**Background**

Vans with a sliding side door carry the door's front bottom corner on a roller that runs in a rail under the sill. Grit, salt and slamming wear it out, and garages replace it whole. We make pressed-steel door fittings and want to sell this lower door roller as a spare part, 50,000 a year for one side of the van.

**Goals**

- Carry 300 N of door weight with under 2 mm of sag. Separately, take 150 N sideways at either end of the rolling part. No permanent set at 1.5 times either load.
- Roll with no more than 10 N of drag under the door's weight, without wearing through the rail's paint.
- Need no greasing once fitted.
- Weigh under 400 g and cost under €6 to make.

**Constraints**

- Rail: a flat floor that carries the door. Above it is a steering channel 22 mm wide, whose walls (2 mm thick) start 22.5 mm above the floor and end at a roof 38 mm above it. The floor runs 45 mm outboard of the channel's centre.
- Door bracket: its face lies 5.5 mm above the rail's floor. Bolts come up through it into threads in our part: M8, M6 and M8, in a row square to the straight rail. The load must meet the floor 65 mm inboard of the first M8 and 25 mm along the rail from it. The other two bolts are 60 and 86.5 mm further outboard, 24 mm along the rail from the load. The M8 bolts are tightened to 25 N m.
- In the rail's bend the rolling part must turn 70° away from the bolt row's side and 20° toward it.
- −40 to 90 °C, road spray and salt; no red rust after 200 h of salt spray.
- We have no welding shop, and two people assemble the year's output.

## Design

**What the rail leaves me**

The door's weight meets the rail's floor 65 mm inboard of the first bolt, so whatever joins them is a cantilever carrying 300 × 65 = 19,500 Nmm. The rolling part also has to turn with the rail while the door keeps its heading. That calls for an arm bolted to the door and a carriage that swivels on its end.

A single wheel trailing like a castor would follow the bend, but it would swing round whenever the door reverses. I use three rollers instead. One on a horizontal axle carries the door. Two on upright pins run in the steering channel, ahead of it and behind it, and hold it in line.

The obvious place for the pivot is straight above the load roller. With a 26 mm roller there are only 12 mm left below the roof, and a pivot with two supports needs about 24 mm. So the pivot goes beside the roller, 35 mm outboard and at axle height, where the arm never enters the channel.

**The pivot, which carries a tilt**

That offset costs a moment of 300 × 35 = 10,500 Nmm on the pivot. A carriage with one 4 mm plate under the arm would take it in one hole. Even with a 10 mm pin the edge pressure would be 6 × 10,500 / (10 × 4²) = 394 MPa, above the 355 MPa yield of the plate. I fold the carriage into a U round the arm's nose instead, so that two legs share the moment.

Between the legs stands a hardened spacer, 9.9 mm across and 12.6 mm long. A phosphor bronze bush in the arm turns on it, 12.4 mm long with a 10 mm bore. With the chamfers off, 12 mm of length bears, and the edge pressure is 6 × 10,500 / (9.9 × 12²) = 44 MPa, which greased bronze takes at this slow swing.

The spacer also sets the play. A 6 mm pin draws both legs down on it, so riveting cannot clamp the bush, and 0.2 mm of end play remains. The U is folded 13 mm wide, with ±0.25 mm on each leg. The 0.4 mm of room lets the spacer into nearly every U, and the pin closes the rest.

**Stacking it between floor and roof**

The U is 21 mm high over its legs, and the pin's riveted end stands 0.5 mm proud below. A 26 mm load roller puts the axle 13 mm up and leaves 2 mm between that rivet and the floor. A 22 mm roller would leave nothing.

The guide rollers stand on two prongs of the U's upper leg. Left straight, that leg's top would be 23.5 mm above the floor and would foul the channel's walls, which start at 22.5 mm. The pin heads would also touch the roof. I step the prongs down by 3.5 mm. The guide pins then top out at 34.5 mm.

The guide pins are 47 mm apart. The prongs then pass the load roller with 3 mm to spare.

**Rollers that spare the paint**

All three treads are acetal. For the load roller I compare a plain bore with a ball bearing. On an 8 mm pin, once the grease has gone, a plain bore drags about 300 × 0.2 × 8/26 = 18 N, over the 10 N limit. So I buy a sealed 8 × 22 × 7 mm bearing, of the kind with a thick grooved outer ring, zinc-nickel plated, and mould a tyre round it. Its seals are 16 mm across, inside the tyre's 17.5 mm opening, so the mould can shut on the ring's faces.

The guide rollers work hard only in the bend. Plain greased bores on their pins save two bearings a unit, and the cost target decides that. They are 21 mm across, so a roller pressed on one wall clears the other by 1 mm.

The load axle sticks out of the U's web. Taking the lever to its 8 mm section, bending is 300 × 15 / 50 = 90 MPa. The web, 22.5 mm wide with the axle's hole in it, sees about 72 MPa if its two halves share the moment.

**The arm**

The arm is 5 mm S355 plate. I put the whole 19,500 Nmm on the plain 26 mm tail, which is harsh, since the moment falls off past the first bolt. Bending is 19,500 / (26 × 5²/6) = 180 MPa. The load is 27 mm off the tail's centre line, so twist adds 8,100 / (0.29 × 26 × 5²) = 43 MPa of shear. Together that is 195 MPa, or 292 MPa at 450 N. The bend is worse: with the carriage turned 40° away from the bolt row's side, the load is 57 mm from the bolt but 49.5 mm off the centre line, and the same sum gives about 313 MPa at 450 N. A 4 mm plate would reach 422 MPa in bending alone. A zinc casting would be one cheap shot with the threads cored, but zinc creeps at 90 °C, and the tightened bolts would work loose.

The nose's underside is 10.5 mm above the floor and the bracket's face 5.5 mm, so the plate steps down 5 mm between them. The arm's own edges stop the carriage: a lobe on one side of the nose, its flank on the other.

Past the countersink, the plate alone would give the M8 bolts 4.2 mm of thread, which I estimate strips near 20 kN. At 25 N m an oiled bolt pulls about 25 / (0.15 × 0.008) = 21 kN, which could strip it and let the door come loose. So a collar 2 mm high and 10.5 mm across is drawn up round each M8 hole. Even if the thin collar holds only half as well as the plate, the threads strip near 20 × 5.2 / 4.2 = 25 kN.

**Making 50,000 a year**

Arm and carriage each come from a progressive die. That asks for one thickness, rounded corners and bends that the plate bears without cracking: 5 mm inside radius on the arm, 3.2 mm on the carriage's folds. The slots between tab and prongs are 4.5 mm wide, more than the 4 mm plate, so their punches last. The arm's M8 holes are pierced at 5.5 mm, again more than the plate, and drawn out to 7.4 mm, which frees enough metal for the collars. Their threads are then rolled. Threads, the bush's seat and the rivet holes are finished in jigs; the carriage is drilled after folding, when the holes' true places are known.

Pins, axle and spacer are cold-headed C10C. The spacer is then case hardened and ground; the axle is ground on its bearing seat. The rollers are injection moulded. Steel pieces are zinc plated before assembly, since grease, bearing and acetal can't go through the bath. Only the bearing and an M5 washer are bought.

Apart from the moulded tyre, the fixed joints are pressed, staked or riveted, which suits a shop without welding.

**Order of assembly**

1. Mould the tyre round the bearing.
2. Put the axle in the web and flare its hollow end through the open mouth of the U. This must come before the arm fills it.
3. Grease the guide rollers, put them on their pins and rivet the pins in the prongs.
4. Slip on the load roller and washer, and rivet the axle's end. Wipe the four rivet heads made so far and brush them with zinc-rich paint, while the U is still open.
5. Press the bush into the arm and stake it; grease the spacer and slip it in.
6. Slide the carriage over the nose, press in the pivot pin and rivet it. Wipe and paint that head too.

**Check against the brief**

- Sag under 2 mm at 300 N: I estimate 1.3 mm; to be tested.
- No set at 1.5 times the load: met on paper for the metal. The arm is worst, at about 313 of 355 MPa in the bend. At 225 N sideways a prong sees about 99 MPa at its hole. The acetal tyre and guide rollers are to be tested.
- Drag and paint wear: to be tested.
- No greasing: to be tested. The bearing is sealed, but pivot and guide rollers rely on their first grease.
- Mass: met, 340 g against 400 g.
- Rail: met. Height is 34.5 mm under the 38 mm roof, and 21 mm rollers run in the 22 mm channel. The pivot's rivet clears the floor by 2 mm, or an estimated 1.5 mm under load.
- Bracket: met. The first M8 is 65 mm outboard of the load and 25 mm along the rail from it. The other bolts are 60 and 86.5 mm further out, 24 mm along the rail from the load. The arm's underside there is 5.5 mm above the floor.
- Turning: met, 84° away from the bolt row's side for the 70° asked, and 24.7° toward it for the 20°.
- 25 N m on the M8 bolts: met on paper, dry or oiled, with bolts that reach through the collars. Preload is about 25 / (0.2 × 0.008) = 16 kN dry and 21 kN oiled, and I estimate that the threads strip near 25 kN. More torque is not allowed.
- −40 to 90 °C: to be tested. The tyre sees about 58 MPa at its contact and may take a slight flat when parked hot. If that flat brings the drag over 10 N, the tyre must be wider.
- Salt spray: to be tested. The bearing's rings show narrow strips beside the tyre, where bare steel would rust well before 200 h, so they are plated with zinc-nickel, which commonly lasts well past that. The tyre's mould shuts on those same strips, so the plating must still be shown to last 200 h after moulding. Riveting after plating thins the zinc on the rivet heads, and rust would start there too, so they get zinc-rich paint. Both remedies cost money, and the paint takes assembly time.
- €6: not costed. Prices for the plated bearing, the pressed and headed pieces and the assembly time have to be added up before release. Plain guide rollers, the one-piece carriage and headed pins serve it.
- Two people: to be timed.

Other weak spots are still open. A 3 g bump, about 900 N, nearly reaches the bearing's static rating of roughly 1 kN, and takes the arm past yield by my harsh sum. The arm's tail has to be widened for it; by how much depends on a closer sum and on the bump load, which the buyer has yet to name. The model still has the 26 mm tail. The guide rollers have 0.3 mm of play on the pin, about 0.4 mm at the bore's mouths, and 0.5 mm endways, so they may rattle; if they do in a van, both plays must be cut. The widths of inner ring and washer scatter, and the axle's rivet has to take that up as it is formed, which riveting trials with the widest and narrowest pieces must prove. I haven't shown that the unit holds the door in a crash. That one I count as missed: before release it must pass the outward pull of UN Regulation No. 11 in a door and rail. A prong yields at about 225 × 355 / 99 = 807 N, so the prongs may have to be made stronger, which adds mass. How much of that pull reaches this corner of the door has to be worked out first, and the prongs' width and thickness from it. The model doesn't have stronger prongs yet.

design.py (build123d, millimetres) builds the pieces and their assembly, and ends with product, the parts list, where each made piece names the folder of its shop programs. Its other words: bodies: what moves as one, the first standing still; joins: how the copies of a body hold; joints: a tree, each at 0 in the pose drawn; holds_by: the pair that keeps a setting, or hand, or load; lifted: off the floor for this move; stops: copies that meet at the end of a range; order: each copy with the way it comes from, and how far; show: about six seconds of the product at work; set: formed after fitting; part_of: the larger machine; yearly: how many are made in a year; spec: the ratings, loads, sizes and flows of such a product; tolerances: datums, sizes and fits that matter, by piece.

FILE: design.py
"""Lower roller assembly of a van's sliding door: a stepped arm and a swivelling carriage with three rollers."""
from math import asin, atan2, cos, degrees, hypot, radians, sin, tan

from build123d import *


# Arm. Its origin is on the pivot axis in the middle of the nose; +z is down in the van.
ARM_T = 5
PIVOT_HEIGHT = 40  # above the arm's long edge
NOSE_R, NOSE_LEAN = 13, 8
TAIL_W, TAIL_END, TAIL_R = 26, 126, 10
TAIL_TOP = TAIL_W - PIVOT_HEIGHT
NOSE_CORNER = Vector(-NOSE_R, NOSE_R).rotate(Axis.Z, NOSE_LEAN)
ARM_FRONT = [  # corners: x, y, radius
    (50, TAIL_TOP, 18), (26.5, 9.5, 10),  # neck
    (19, 11.5, 6), (11, 20, 3.5), (5, 13.8, 3),  # stop lobe
    (NOSE_CORNER.X, NOSE_CORNER.Y, NOSE_R),
    (-10, -22.5, 6), (5.5, -PIVOT_HEIGHT, 6),  # heel
]
ARM_TIP = [(109, -PIVOT_HEIGHT, 35), (TAIL_END, -30, TAIL_R), (TAIL_END, TAIL_TOP, TAIL_R)]
STEP_AT, STEP_WAY = 10, -46  # the step begins so far from the pivot, in this direction
STEP_H, STEP_ANGLE = 5, 45
STEP_R = 5  # the least radius that this plate bears
MOUNTS = [(30, -25, 8), (90, -24, 6), (116.5, -24, 8)]  # x, y, ISO coarse thread for the door bracket
COUNTERSINK = 1.2  # times the thread
RIM_D, RIM_H = 10.5, 2  # collar drawn up round each M8 hole, which lengthens its thread
BUSH_SEAT, LEAD_IN = 15, 0.4

# Carriage, about the same origin, with the rollers toward -x.
PLATE_T, FOLD_R = 4, 3.2
GAP = 13  # between the legs of the U: the pivot's rivet stays 2 above the rail's floor
LEG_BAND = 0.25  # plus or minus, on each leg's inner face, as the coined folds hold it
LEG_OUT = GAP / 2 + PLATE_T
WEB_IN = 17
WEB_OUT = WEB_IN + PLATE_T
FOLD_AT = WEB_IN - FOLD_R
TAB_W, LEG_END = 22.5, 9.5
REACH, GUIDE_PITCH, PRONG_W = 35.5, 47, 15.5
FORK_OUT, FORK_IN = (GUIDE_PITCH + PRONG_W) / 2, (GUIDE_PITCH - PRONG_W) / 2
FLANK_ANGLE, SHOULDER_R = 60, 11
APEX = LEG_END / sin(radians(FLANK_ANGLE))
SHOULDER = APEX - FORK_OUT / tan(radians(FLANK_ANGLE))
SLOT_W = FORK_IN - TAB_W / 2
SLOT_END = FOLD_AT - SLOT_W / 2  # the relief slots reach past the folds
PRONG_STEP, PRONG_ANGLE = 3.5, 22
PRONG_BACK = PRONG_STEP - LEG_OUT

# Rivets
HEAD_H, HEAD_EDGE = 2.5, 0.8  # heads of the pivot and guide pins
RIVET_PLAY = 0.2  # of a tenon in its hole, until riveting swells it
MARK_D, MARK_R, MARK_DEPTH = 2.2, 0.8, 0.15  # the ring that the riveting tool leaves

# Pivot: the pin draws both legs against a spacer, on which the arm's bush turns in grease.
PIVOT_BORE, PIVOT_PLAY, END_PLAY = 10, 0.1, 0.2
PIVOT_HOLE, PIVOT_SHANK, PIVOT_SINK, PIVOT_HEAD = 6, 5.9, 8, 12
PIVOT_RIVET = (8.2, 0.5)  # diameter, height
KNURL_GRIP = 0.06  # of the straight knurls on bush and pin, at half their depth
SPACER_ROOM = 0.4  # lets it into the narrowest plated U; the legs are drawn as folded, before the pin closes them
SPACER_L = GAP - SPACER_ROOM
BUSH_END = (SPACER_L - END_PLAY) / 2
COLLAR_D, NECK_D, BEAD_D, BEAD_H = 18, 13.6, 16.5, 1
GREASE_W, GREASE_DEPTH = 3, 0.25  # groove round the spacer

# Load roller, on a sealed ball bearing for moulded tyres, whose outer ring is thick and grooved
BEARING_BORE, BEARING_D, BEARING_W, INNER_RING_D = 8, 22, 7, 11
BEARING_EDGE, SEAL_D, SEAL_SUNK, KEY_R, KEY_DEPTH = 0.3, 16, 0.2, 2, 0.5
TYRE_D, TYRE_W, LIP_D = 26, 9, 17.5
WHEEL_AT = 35  # from the pivot
TYRE_EDGE_IN, TYRE_EDGE_OUT = 1.5, 0.5
AXLE_D = 10  # the least shoulder for the bearing
AXLE_TENON, AXLE_HOLLOW = 8, 4
SEAT_D, SEAT_L = BEARING_BORE - 0.025, BEARING_W - 0.2  # 8 g6 once plated; short, so that the washer clamps the ring
WASHER_BORE, WASHER_D, WASHER_T = 5.3, 10, 1  # ISO 7089 M5
WEB_RIVET, WASHER_RIVET = (10.5, 1.5), (8, 1.2)
AXLE_L = WHEEL_AT - BEARING_W / 2 - WEB_OUT

# Guide rollers, greased on their pins
GUIDE_D, GUIDE_EDGE = 21, 0.8
GUIDE_W, GUIDE_BORE, HUB_D, HUB_H = 8, 10, 13.5, 3.5
CORE_W, CORE_DEPTH, GUIDE_HEAD = 1.2, 4.8, 16  # ring groove that evens the wall, and the pin's head that roofs it
DRAFT, RUNNING_DRAFT = 1, 0.5  # the second on treads and bores
GUIDE_PLAY, GUIDE_END_PLAY, GUIDE_TENON, ROOT_R = 0.3, 0.5, 7, 0.3
GUIDE_RIVET = (8.5, 1.2)
JOURNAL_L = HUB_H + GUIDE_W + GUIDE_END_PLAY

SWIVEL = degrees(asin((PIVOT_HEIGHT - GUIDE_D / 2) / hypot(REACH, GUIDE_PITCH / 2)) - atan2(GUIDE_PITCH / 2, REACH))
SWING = [round(end - SWIVEL, 1) for end in (-84, 24.7)]  # the web meets the lobe, or the nose's flank


def outline(corners):
    """A plate's face from its corners (x, y, radius)."""
    with BuildSketch() as face:
        with BuildLine():
            FilletPolyline([(x, y) for x, y, _ in corners], radius=[r for _, _, r in corners], close=True)
        make_face()
    return face.sketch


def ramp_length(height, angle, radius, thickness):
    """The flat between the two bends of a step."""
    return (height - (2 * radius + thickness) * (1 - cos(radians(angle)))) / sin(radians(angle))


def step_section(start, height, angle, radius, thickness, length=150):
    """A plate seen from its edge: it lies on y = 0 up to x = start, and then steps up."""
    outer, half = radius + thickness, tan(radians(angle / 2))
    run = height / tan(radians(angle))
    under, over = start + outer * half, start + radius * half
    return outline([
        (-length, 0, 0), (under, 0, outer), (under + run, height, radius), (length, height, 0),
        (length, height + thickness, 0), (over + run, height + thickness, outer),
        (over, thickness, radius), (-length, thickness, 0)])


def rod(diameter, start, end):
    """A round length along z."""
    return Solid.make_cylinder(diameter / 2, end - start, Plane.XY.offset(start))


def rivet_head(plane, diameter, height):
    """The flat head that orbital riveting spreads on a plane."""
    with BuildPart() as head:
        add(rod(diameter, 0, height))
        fillet(head.edges().sort_by(Axis.Z)[-1], height / 2)
        with Locations((0, 0, height + MARK_R - MARK_DEPTH)):
            Torus(MARK_D / 2, MARK_R, mode=Mode.SUBTRACT)
    return plane * head.part


def pin_head(diameter, under):
    """The head of a pin whose shank rises along z from there."""
    with BuildPart() as head:
        add(rod(diameter, under - HEAD_H, under))
        fillet(head.edges().sort_by(Axis.Z)[0], HEAD_EDGE)
    return head.part


def sunk_cone(wide, narrow, top):
    """What fills a 90 degree countersink whose mouth is at z = top."""
    depth = (wide - narrow) / 2
    return Solid.make_cone(narrow / 2, wide / 2, depth, Plane.XY.offset(top - depth))


def tread(plane, diameter, width):
    """A disc about the origin that narrows toward its pin's root, so that the draft lies flat on the rail under load."""
    with BuildPart() as disc:
        with BuildSketch(plane.offset(-width / 2)):
            Circle(diameter / 2)
        extrude(amount=width, taper=RUNNING_DRAFT)
    return disc.part


def make_arm():
    with BuildPart() as arm:
        with BuildSketch():
            add(outline(ARM_FRONT + ARM_TIP))
        extrude(amount=ARM_T + STEP_H, both=True)
        with BuildSketch(Plane.XZ.rotated((0, 0, STEP_WAY))):
            with Locations((0, -ARM_T / 2)):
                add(step_section(STEP_AT, STEP_H, STEP_ANGLE, STEP_R, ARM_T))
        extrude(amount=TAIL_END, both=True, mode=Mode.INTERSECT)
        with Locations((0, 0, ARM_T / 2)):
            CounterSinkHole(BUSH_SEAT / 2, BUSH_SEAT / 2 + LEAD_IN, counter_sink_angle=90)
        for x, y, thread in MOUNTS:
            if thread == 8:
                with Locations((x, y, STEP_H)):  # from the middle of the plate
                    Cylinder(RIM_D / 2, ARM_T / 2 + RIM_H, align=(Align.CENTER, Align.CENTER, Align.MAX))
            with Locations((x, y, ARM_T / 2 + STEP_H)):
                CounterSinkHole(thread / 2, COUNTERSINK * thread / 2, counter_sink_angle=90)
    return arm.part


def make_carriage():
    with BuildPart() as carriage:
        # far leg with its two stepped prongs
        with BuildSketch():
            add(outline([(-FOLD_AT, -FORK_OUT, 0), (SHOULDER, -FORK_OUT, SHOULDER_R), (APEX, 0, LEG_END),
                         (SHOULDER, FORK_OUT, SHOULDER_R), (-FOLD_AT, FORK_OUT, 0)]))
            with Locations((-REACH, GUIDE_PITCH / 2), (-REACH, -GUIDE_PITCH / 2)):
                Circle(PRONG_W / 2)
                Rectangle(REACH - FOLD_AT, PRONG_W, align=(Align.MIN, Align.CENTER))
            with Locations((-FOLD_AT, FORK_IN - SLOT_W / 2), (-FOLD_AT, SLOT_W / 2 - FORK_IN)):
                Circle(SLOT_W / 2, mode=Mode.SUBTRACT)
        extrude(amount=-GAP)
        with BuildSketch(Plane((0, 0, -LEG_OUT), x_dir=(-1, 0, 0), z_dir=(0, 1, 0))):
            add(step_section(FOLD_AT, PRONG_STEP, PRONG_ANGLE, FOLD_R, PLATE_T))
        extrude(amount=GUIDE_PITCH, both=True, mode=Mode.INTERSECT)
        # web
        with BuildSketch(Plane.XZ):
            RectangleRounded(2 * WEB_OUT, 2 * LEG_OUT, FOLD_R + PLATE_T)
            RectangleRounded(2 * WEB_IN, GAP, FOLD_R, mode=Mode.SUBTRACT)
            split(bisect_by=Plane.YZ.offset(-FOLD_AT), keep=Keep.BOTTOM)
        extrude(amount=TAB_W / 2, both=True)
        # tab
        with BuildSketch(Plane.XY.offset(GAP / 2)):
            with Locations((LEG_END - TAB_W / 2, 0)):
                Circle(TAB_W / 2)
                Rectangle(FOLD_AT + LEG_END - TAB_W / 2, TAB_W, align=(Align.MAX, Align.CENTER))
        extrude(amount=PLATE_T)
        # rivet holes
        with Locations((0, 0, LEG_OUT)):
            CounterSinkHole(PIVOT_HOLE / 2, PIVOT_SINK / 2, counter_sink_angle=90)
        with Locations(Plane.ZY.offset(WEB_OUT)):
            CounterSinkHole(AXLE_TENON / 2, AXLE_D / 2, counter_sink_angle=90)
        with Locations(Location((-REACH, 0, PRONG_BACK), (180, 0, 0))), GridLocations(0, GUIDE_PITCH, 1, 2):
            CounterSinkHole(GUIDE_TENON / 2, GUIDE_TENON / 2 + ROOT_R, counter_sink_angle=90)
    return carriage.part


def make_pivot_pin():
    with BuildPart() as pin:
        add(pin_head(PIVOT_HEAD, -LEG_OUT))
        add(rod(PIVOT_HOLE + KNURL_GRIP, -LEG_OUT, -GAP / 2))  # knurled into the far leg
        add(rod(PIVOT_SHANK, -GAP / 2, GAP / 2))
        add(rod(PIVOT_HOLE, GAP / 2, LEG_OUT))
        add(sunk_cone(PIVOT_SINK, PIVOT_HOLE, LEG_OUT))
        add(rivet_head(Plane.XY.offset(LEG_OUT), *PIVOT_RIVET))
    return pin.part


def make_pivot_spacer():
    journal = PIVOT_BORE - PIVOT_PLAY
    with BuildPart() as spacer:
        Cylinder(journal / 2, SPACER_L)
        chamfer(spacer.edges().filter_by(GeomType.CIRCLE), LEAD_IN / 2)
        with BuildSketch(Plane.XZ):
            with Locations((journal / 2, 0)):
                Rectangle(2 * GREASE_DEPTH, GREASE_W)
        revolve(axis=Axis.Z, mode=Mode.SUBTRACT)
        Hole(PIVOT_HOLE / 2)
    return spacer.part


def make_pivot_bush():
    with BuildPart() as bush:
        add(rod(COLLAR_D, ARM_T / 2, BUSH_END))  # the door's weight presses the arm on it
        add(rod(BUSH_SEAT + KNURL_GRIP, -ARM_T / 2, ARM_T / 2))
        add(rod(BEAD_D, -ARM_T / 2 - BEAD_H, -ARM_T / 2))  # the seat's end, staked over the arm
        add(rod(NECK_D, -BUSH_END, -ARM_T / 2))
        Hole(PIVOT_BORE / 2)
        ends = bush.edges().group_by(Axis.Z)
        chamfer(ends[0] + ends[-1], LEAD_IN / 2)
    return bush.part


def make_guide_pin():
    with BuildPart() as pin:
        add(pin_head(GUIDE_HEAD, -JOURNAL_L))
        add(rod(GUIDE_BORE - GUIDE_PLAY, -JOURNAL_L, 0))
        add(rod(GUIDE_TENON, 0, PLATE_T))
        fillet(pin.edges().filter_by_position(Axis.Z, -ROOT_R, ROOT_R).sort_by(SortBy.RADIUS)[0], ROOT_R)
        add(rivet_head(Plane.XY.offset(PLATE_T), *GUIDE_RIVET))
    return pin.part


def make_load_axle():
    end = AXLE_L + BEARING_W + WASHER_T
    with BuildPart() as axle:
        # the hollow end, flared between the folds of the U
        add(rivet_head(Plane.YX.offset(PLATE_T), *WEB_RIVET))
        with BuildSketch(Plane.XZ):
            with Locations((0, -WEB_OUT)):
                RectangleRounded(GAP, 2 * WEB_IN, FOLD_R)
        extrude(amount=TAB_W / 2, both=True, mode=Mode.INTERSECT)
        add(rod(AXLE_TENON, -PLATE_T - WEB_RIVET[1], 0))
        add(rod(AXLE_HOLLOW, -WEB_OUT, -PLATE_T), mode=Mode.SUBTRACT)
        # body, bearing seat and the end that is riveted on the washer
        add(sunk_cone(AXLE_D, AXLE_TENON, 0))
        add(rod(AXLE_D, 0, AXLE_L))
        add(rod(SEAT_D, AXLE_L, AXLE_L + SEAT_L))
        add(rod(WASHER_BORE, AXLE_L + SEAT_L, end))
        add(rivet_head(Plane.XY.offset(end), *WASHER_RIVET))
    return axle.part


def make_washer():
    with BuildPart() as washer:
        add(rod(WASHER_D, 0, WASHER_T))
        Hole(WASHER_BORE / 2)
    return washer.part


def make_inner_ring():
    with BuildPart() as ring:
        Cylinder(INNER_RING_D / 2, BEARING_W)
        Hole(BEARING_BORE / 2)
    return ring.part


def make_outer_ring():  # with balls, cage and seals
    with BuildPart() as ring:
        Cylinder(BEARING_D / 2, BEARING_W)
        fillet(ring.edges().filter_by(GeomType.CIRCLE), BEARING_EDGE)
        Torus(BEARING_D / 2 + KEY_R - KEY_DEPTH, KEY_R, mode=Mode.SUBTRACT)  # keys the tyre
        with Locations(Plane.XY.offset(BEARING_W / 2), Plane.YX.offset(BEARING_W / 2)):
            CounterBoreHole(INNER_RING_D / 2, SEAL_D / 2, SEAL_SUNK)
    return ring.part


def make_load_tyre():
    with BuildPart() as tyre:
        add(tread(Plane.YX, TYRE_D, TYRE_W))
        fillet(tyre.edges().sort_by(Axis.Z)[0], TYRE_EDGE_IN)
        fillet(tyre.edges().sort_by(Axis.Z)[-1], TYRE_EDGE_OUT)
        Hole(LIP_D / 2)
        add(make_outer_ring(), mode=Mode.SUBTRACT)
    return tyre.part


def make_guide_roller():
    with BuildPart() as roller:
        add(tread(Plane.YX, GUIDE_D, GUIDE_W))
        fillet(roller.faces().filter_by(Plane.XY).edges(), GUIDE_EDGE)
        with BuildSketch(Plane.YX.offset(GUIDE_W / 2)):
            Circle(HUB_D / 2)
        extrude(amount=HUB_H, taper=DRAFT)
        fillet(roller.edges(Select.LAST).sort_by(Axis.Z)[-1], CORE_W / 2)
        with BuildSketch(Plane.XZ) as groove:
            with Locations(((HUB_D + CORE_W) / 2, (GUIDE_W - CORE_DEPTH) / 2)):
                Trapezoid(CORE_W, CORE_DEPTH, 90 - DRAFT, rotation=180)
            fillet(groove.vertices().group_by(Axis.Y)[0], CORE_W / 3)
        revolve(axis=Axis.Z, mode=Mode.SUBTRACT)
        waist = GUIDE_W / 2 - CORE_DEPTH
        for plane in (Plane.XY.offset(waist), Plane.YX.offset(-waist)):  # the bore opens to both ends
            with BuildSketch(plane):
                Circle(GUIDE_BORE / 2)
            extrude(amount=JOURNAL_L, taper=-RUNNING_DRAFT, mode=Mode.SUBTRACT)
    return roller.part


ARM_PLACE = Location((0, 0, PIVOT_HEIGHT), (90, 0, 0))
CARRIAGE_PLACE = ARM_PLACE * Rot(0, 0, SWIVEL)
AXLE_PLACE = CARRIAGE_PLACE * Location((-WEB_OUT, 0, 0), (0, -90, 0))
WHEEL_PLACE = AXLE_PLACE * Pos(0, 0, AXLE_L + BEARING_W / 2)
PIN_PLACES = [CARRIAGE_PLACE * Pos(-REACH, side * GUIDE_PITCH / 2, PRONG_BACK) for side in (1, -1)]
ROLLER_PLACES = [place * Location((0, 0, -(JOURNAL_L + HUB_H) / 2), (180, 0, 0)) for place in PIN_PLACES]

if __name__ == "__main__":
    guide_pin, guide_roller = make_guide_pin(), make_guide_roller()
    assembly = Compound(children=[
        ARM_PLACE * make_arm(),  # Arm-1
        ARM_PLACE * make_pivot_bush(),  # Pivot bush-1
        CARRIAGE_PLACE * make_carriage(),  # Carriage-1
        CARRIAGE_PLACE * make_pivot_spacer(),  # Pivot spacer-1
        CARRIAGE_PLACE * make_pivot_pin(),  # Pivot pin-1
        AXLE_PLACE * make_load_axle(),  # Load axle-1
        WHEEL_PLACE * make_inner_ring(),  # Inner ring-1
        WHEEL_PLACE * make_outer_ring(),  # Outer ring-1
        WHEEL_PLACE * make_load_tyre(),  # Load tyre-1
        WHEEL_PLACE * Pos(0, 0, BEARING_W / 2) * make_washer(),  # Washer-1
        *[place * guide_pin for place in PIN_PLACES],  # Guide pin
        *[place * guide_roller for place in ROLLER_PLACES],  # Guide roller
    ])

BEARING = "door roller ball bearing 8 x 22 x 7, 2RS, C3, thick grooved outer ring, zinc-nickel plated rings"
UP, DOWN = [0, 1, 0], [0, -1, 0]  # in the van
TO_RAIL = [-cos(radians(SWIVEL)), 0, -sin(radians(SWIVEL))]


def travel(distance, swivel=0):
    """The joints when the door has run so far along the rail."""
    guide = degrees(2 * distance / GUIDE_D)
    return {"swivel": swivel, "run": degrees(2 * distance / TYRE_D), "guide 1": guide, "guide 2": guide}


product = {
    "name": "Sliding door lower roller assembly",
    "yearly": 50000,
    "part_of": "van sliding door",
    "pieces": {
        "Arm": {"folder": "arm", "material": "structural steel S355", "finish": "zinc steel"},  # S355MC
        "Carriage": {"folder": "carriage", "material": "structural steel S355", "finish": "zinc steel"},  # S355MC
        "Pivot bush": {"folder": "pivot_bush", "material": "phosphor bronze", "finish": "bronze", "set": True},
        "Pivot spacer": {"folder": "pivot_spacer", "material": "cold-heading steel C10C", "finish": "zinc steel"},
        "Pivot pin": {"folder": "pivot_pin", "material": "cold-heading steel C10C", "finish": "zinc steel", "set": True},
        "Load axle": {"folder": "load_axle", "material": "cold-heading steel C10C", "finish": "zinc steel", "set": True},
        "Guide pin": {"folder": "guide_pin", "material": "cold-heading steel C10C", "finish": "zinc steel", "set": True},
        "Load tyre": {"folder": "load_tyre", "material": "acetal (POM)", "finish": "#e8e8dc plastic"},
        "Guide roller": {"folder": "guide_roller", "material": "acetal (POM)", "finish": "#e8e8dc plastic"},
        "Inner ring": {"bought": BEARING, "material": "bearing steel 100Cr6", "finish": "zinc steel"},
        "Outer ring": {"bought": BEARING, "material": "bearing steel 100Cr6", "finish": "blackened steel"},  # black seals; the ring itself is plated
        "Washer": {"bought": "ISO7089 M5", "finish": "zinc steel"},
    },
    "bodies": {
        "arm": ["Arm-1", "Pivot bush-1"],
        "carriage": ["Carriage-1", "Pivot spacer-1", "Pivot pin-1", "Load axle-1", "Inner ring-1", "Washer-1", "Guide pin-1", "Guide pin-2"],
        "load roller": ["Outer ring-1", "Load tyre-1"],
        "guide roller 1": ["Guide roller-1"],
        "guide roller 2": ["Guide roller-2"],
    },
    "joins": [
        ["Pivot bush-1", "Arm-1", "press"], ["Pivot bush-1", "Arm-1", "stake"],
        ["Pivot pin-1", "Carriage-1", "press"], ["Pivot pin-1", "Carriage-1", "stake"],
        ["Guide pin-1", "Carriage-1", "stake"], ["Guide pin-2", "Carriage-1", "stake"],
        ["Load axle-1", "Carriage-1", "stake"], ["Load axle-1", "Washer-1", "stake"],
        ["Load tyre-1", "Outer ring-1", "overmould"],
    ],
    "joints": [
        {"name": "swivel", "type": "hinge", "on": "arm", "moves": "carriage", "at": ARM_PLACE.position, "axis": DOWN,
         "range": SWING, "lifted": True,
         "holds_by": "load"},
        {"name": "run", "type": "hinge", "on": "carriage", "moves": "load roller", "at": WHEEL_PLACE.position, "axis": TO_RAIL},
        *[{"name": f"guide {n}", "type": "hinge", "on": "carriage", "moves": f"guide roller {n}", "at": place.position, "axis": UP}
          for n, place in enumerate(ROLLER_PLACES, 1)],
    ],
    "stops": [{"joint": "swivel", "at": end, "between": ["Carriage-1", "Arm-1"]} for end in SWING],

    "order": [
        {"put": ["Arm-1"]},
        {"put": ["Pivot bush-1"], "from": DOWN, "travel": 20},
        {"put": ["Pivot spacer-1"], "from": UP, "travel": 20},
        {"group": "wheel", "steps": [
            {"put": ["Inner ring-1", "Outer ring-1"]},
            {"put": ["Load tyre-1"], "from": TO_RAIL, "travel": 15}]},  # moulded round the ring, not pushed on
        {"group": "trolley", "steps": [
            {"put": ["Carriage-1"]},
            {"put": ["Load axle-1"], "from": TO_RAIL, "travel": 35},
            {"put": ["Guide roller-1", "Guide roller-2"], "from": UP, "travel": 15},
            {"put": ["Guide pin-1", "Guide pin-2"], "from": UP, "travel": 25},
            {"put": ["@wheel"], "from": TO_RAIL, "travel": 25},
            {"put": ["Washer-1"], "from": TO_RAIL, "travel": 15}]},
        {"put": ["@trolley"], "from": TO_RAIL, "travel": 40},
        {"put": ["Pivot pin-1"], "from": UP, "travel": 35},
    ],
    "show": [
        {"move": travel(120), "seconds": 1.5, "steady": True},
        {"move": travel(200, swivel=-60), "seconds": 1.5},
        {"move": travel(120), "seconds": 1.5},
        {"move": travel(0), "seconds": 1.5, "steady": True},
    ],
    "tolerances": {"Carriage": {"features": [{"at": [-PIVOT_HOLE, 0, side * GAP / 2], "place": LEG_BAND} for side in (1, -1)]}},
    "spec": {"size": [176, 35, 68], "grams": 340, "mates": [["Arm-1", "M8"], ["Arm-1", "M6"]],
             "loads": [{"on": "Load tyre-1", "newtons": 300, "way": UP, "at": WHEEL_PLACE.position},
                       *[{"on": f"Guide roller-{n}", "newtons": 150, "way": TO_RAIL, "at": place.position}
                         for n, place in enumerate(ROLLER_PLACES, 1)]]},
}
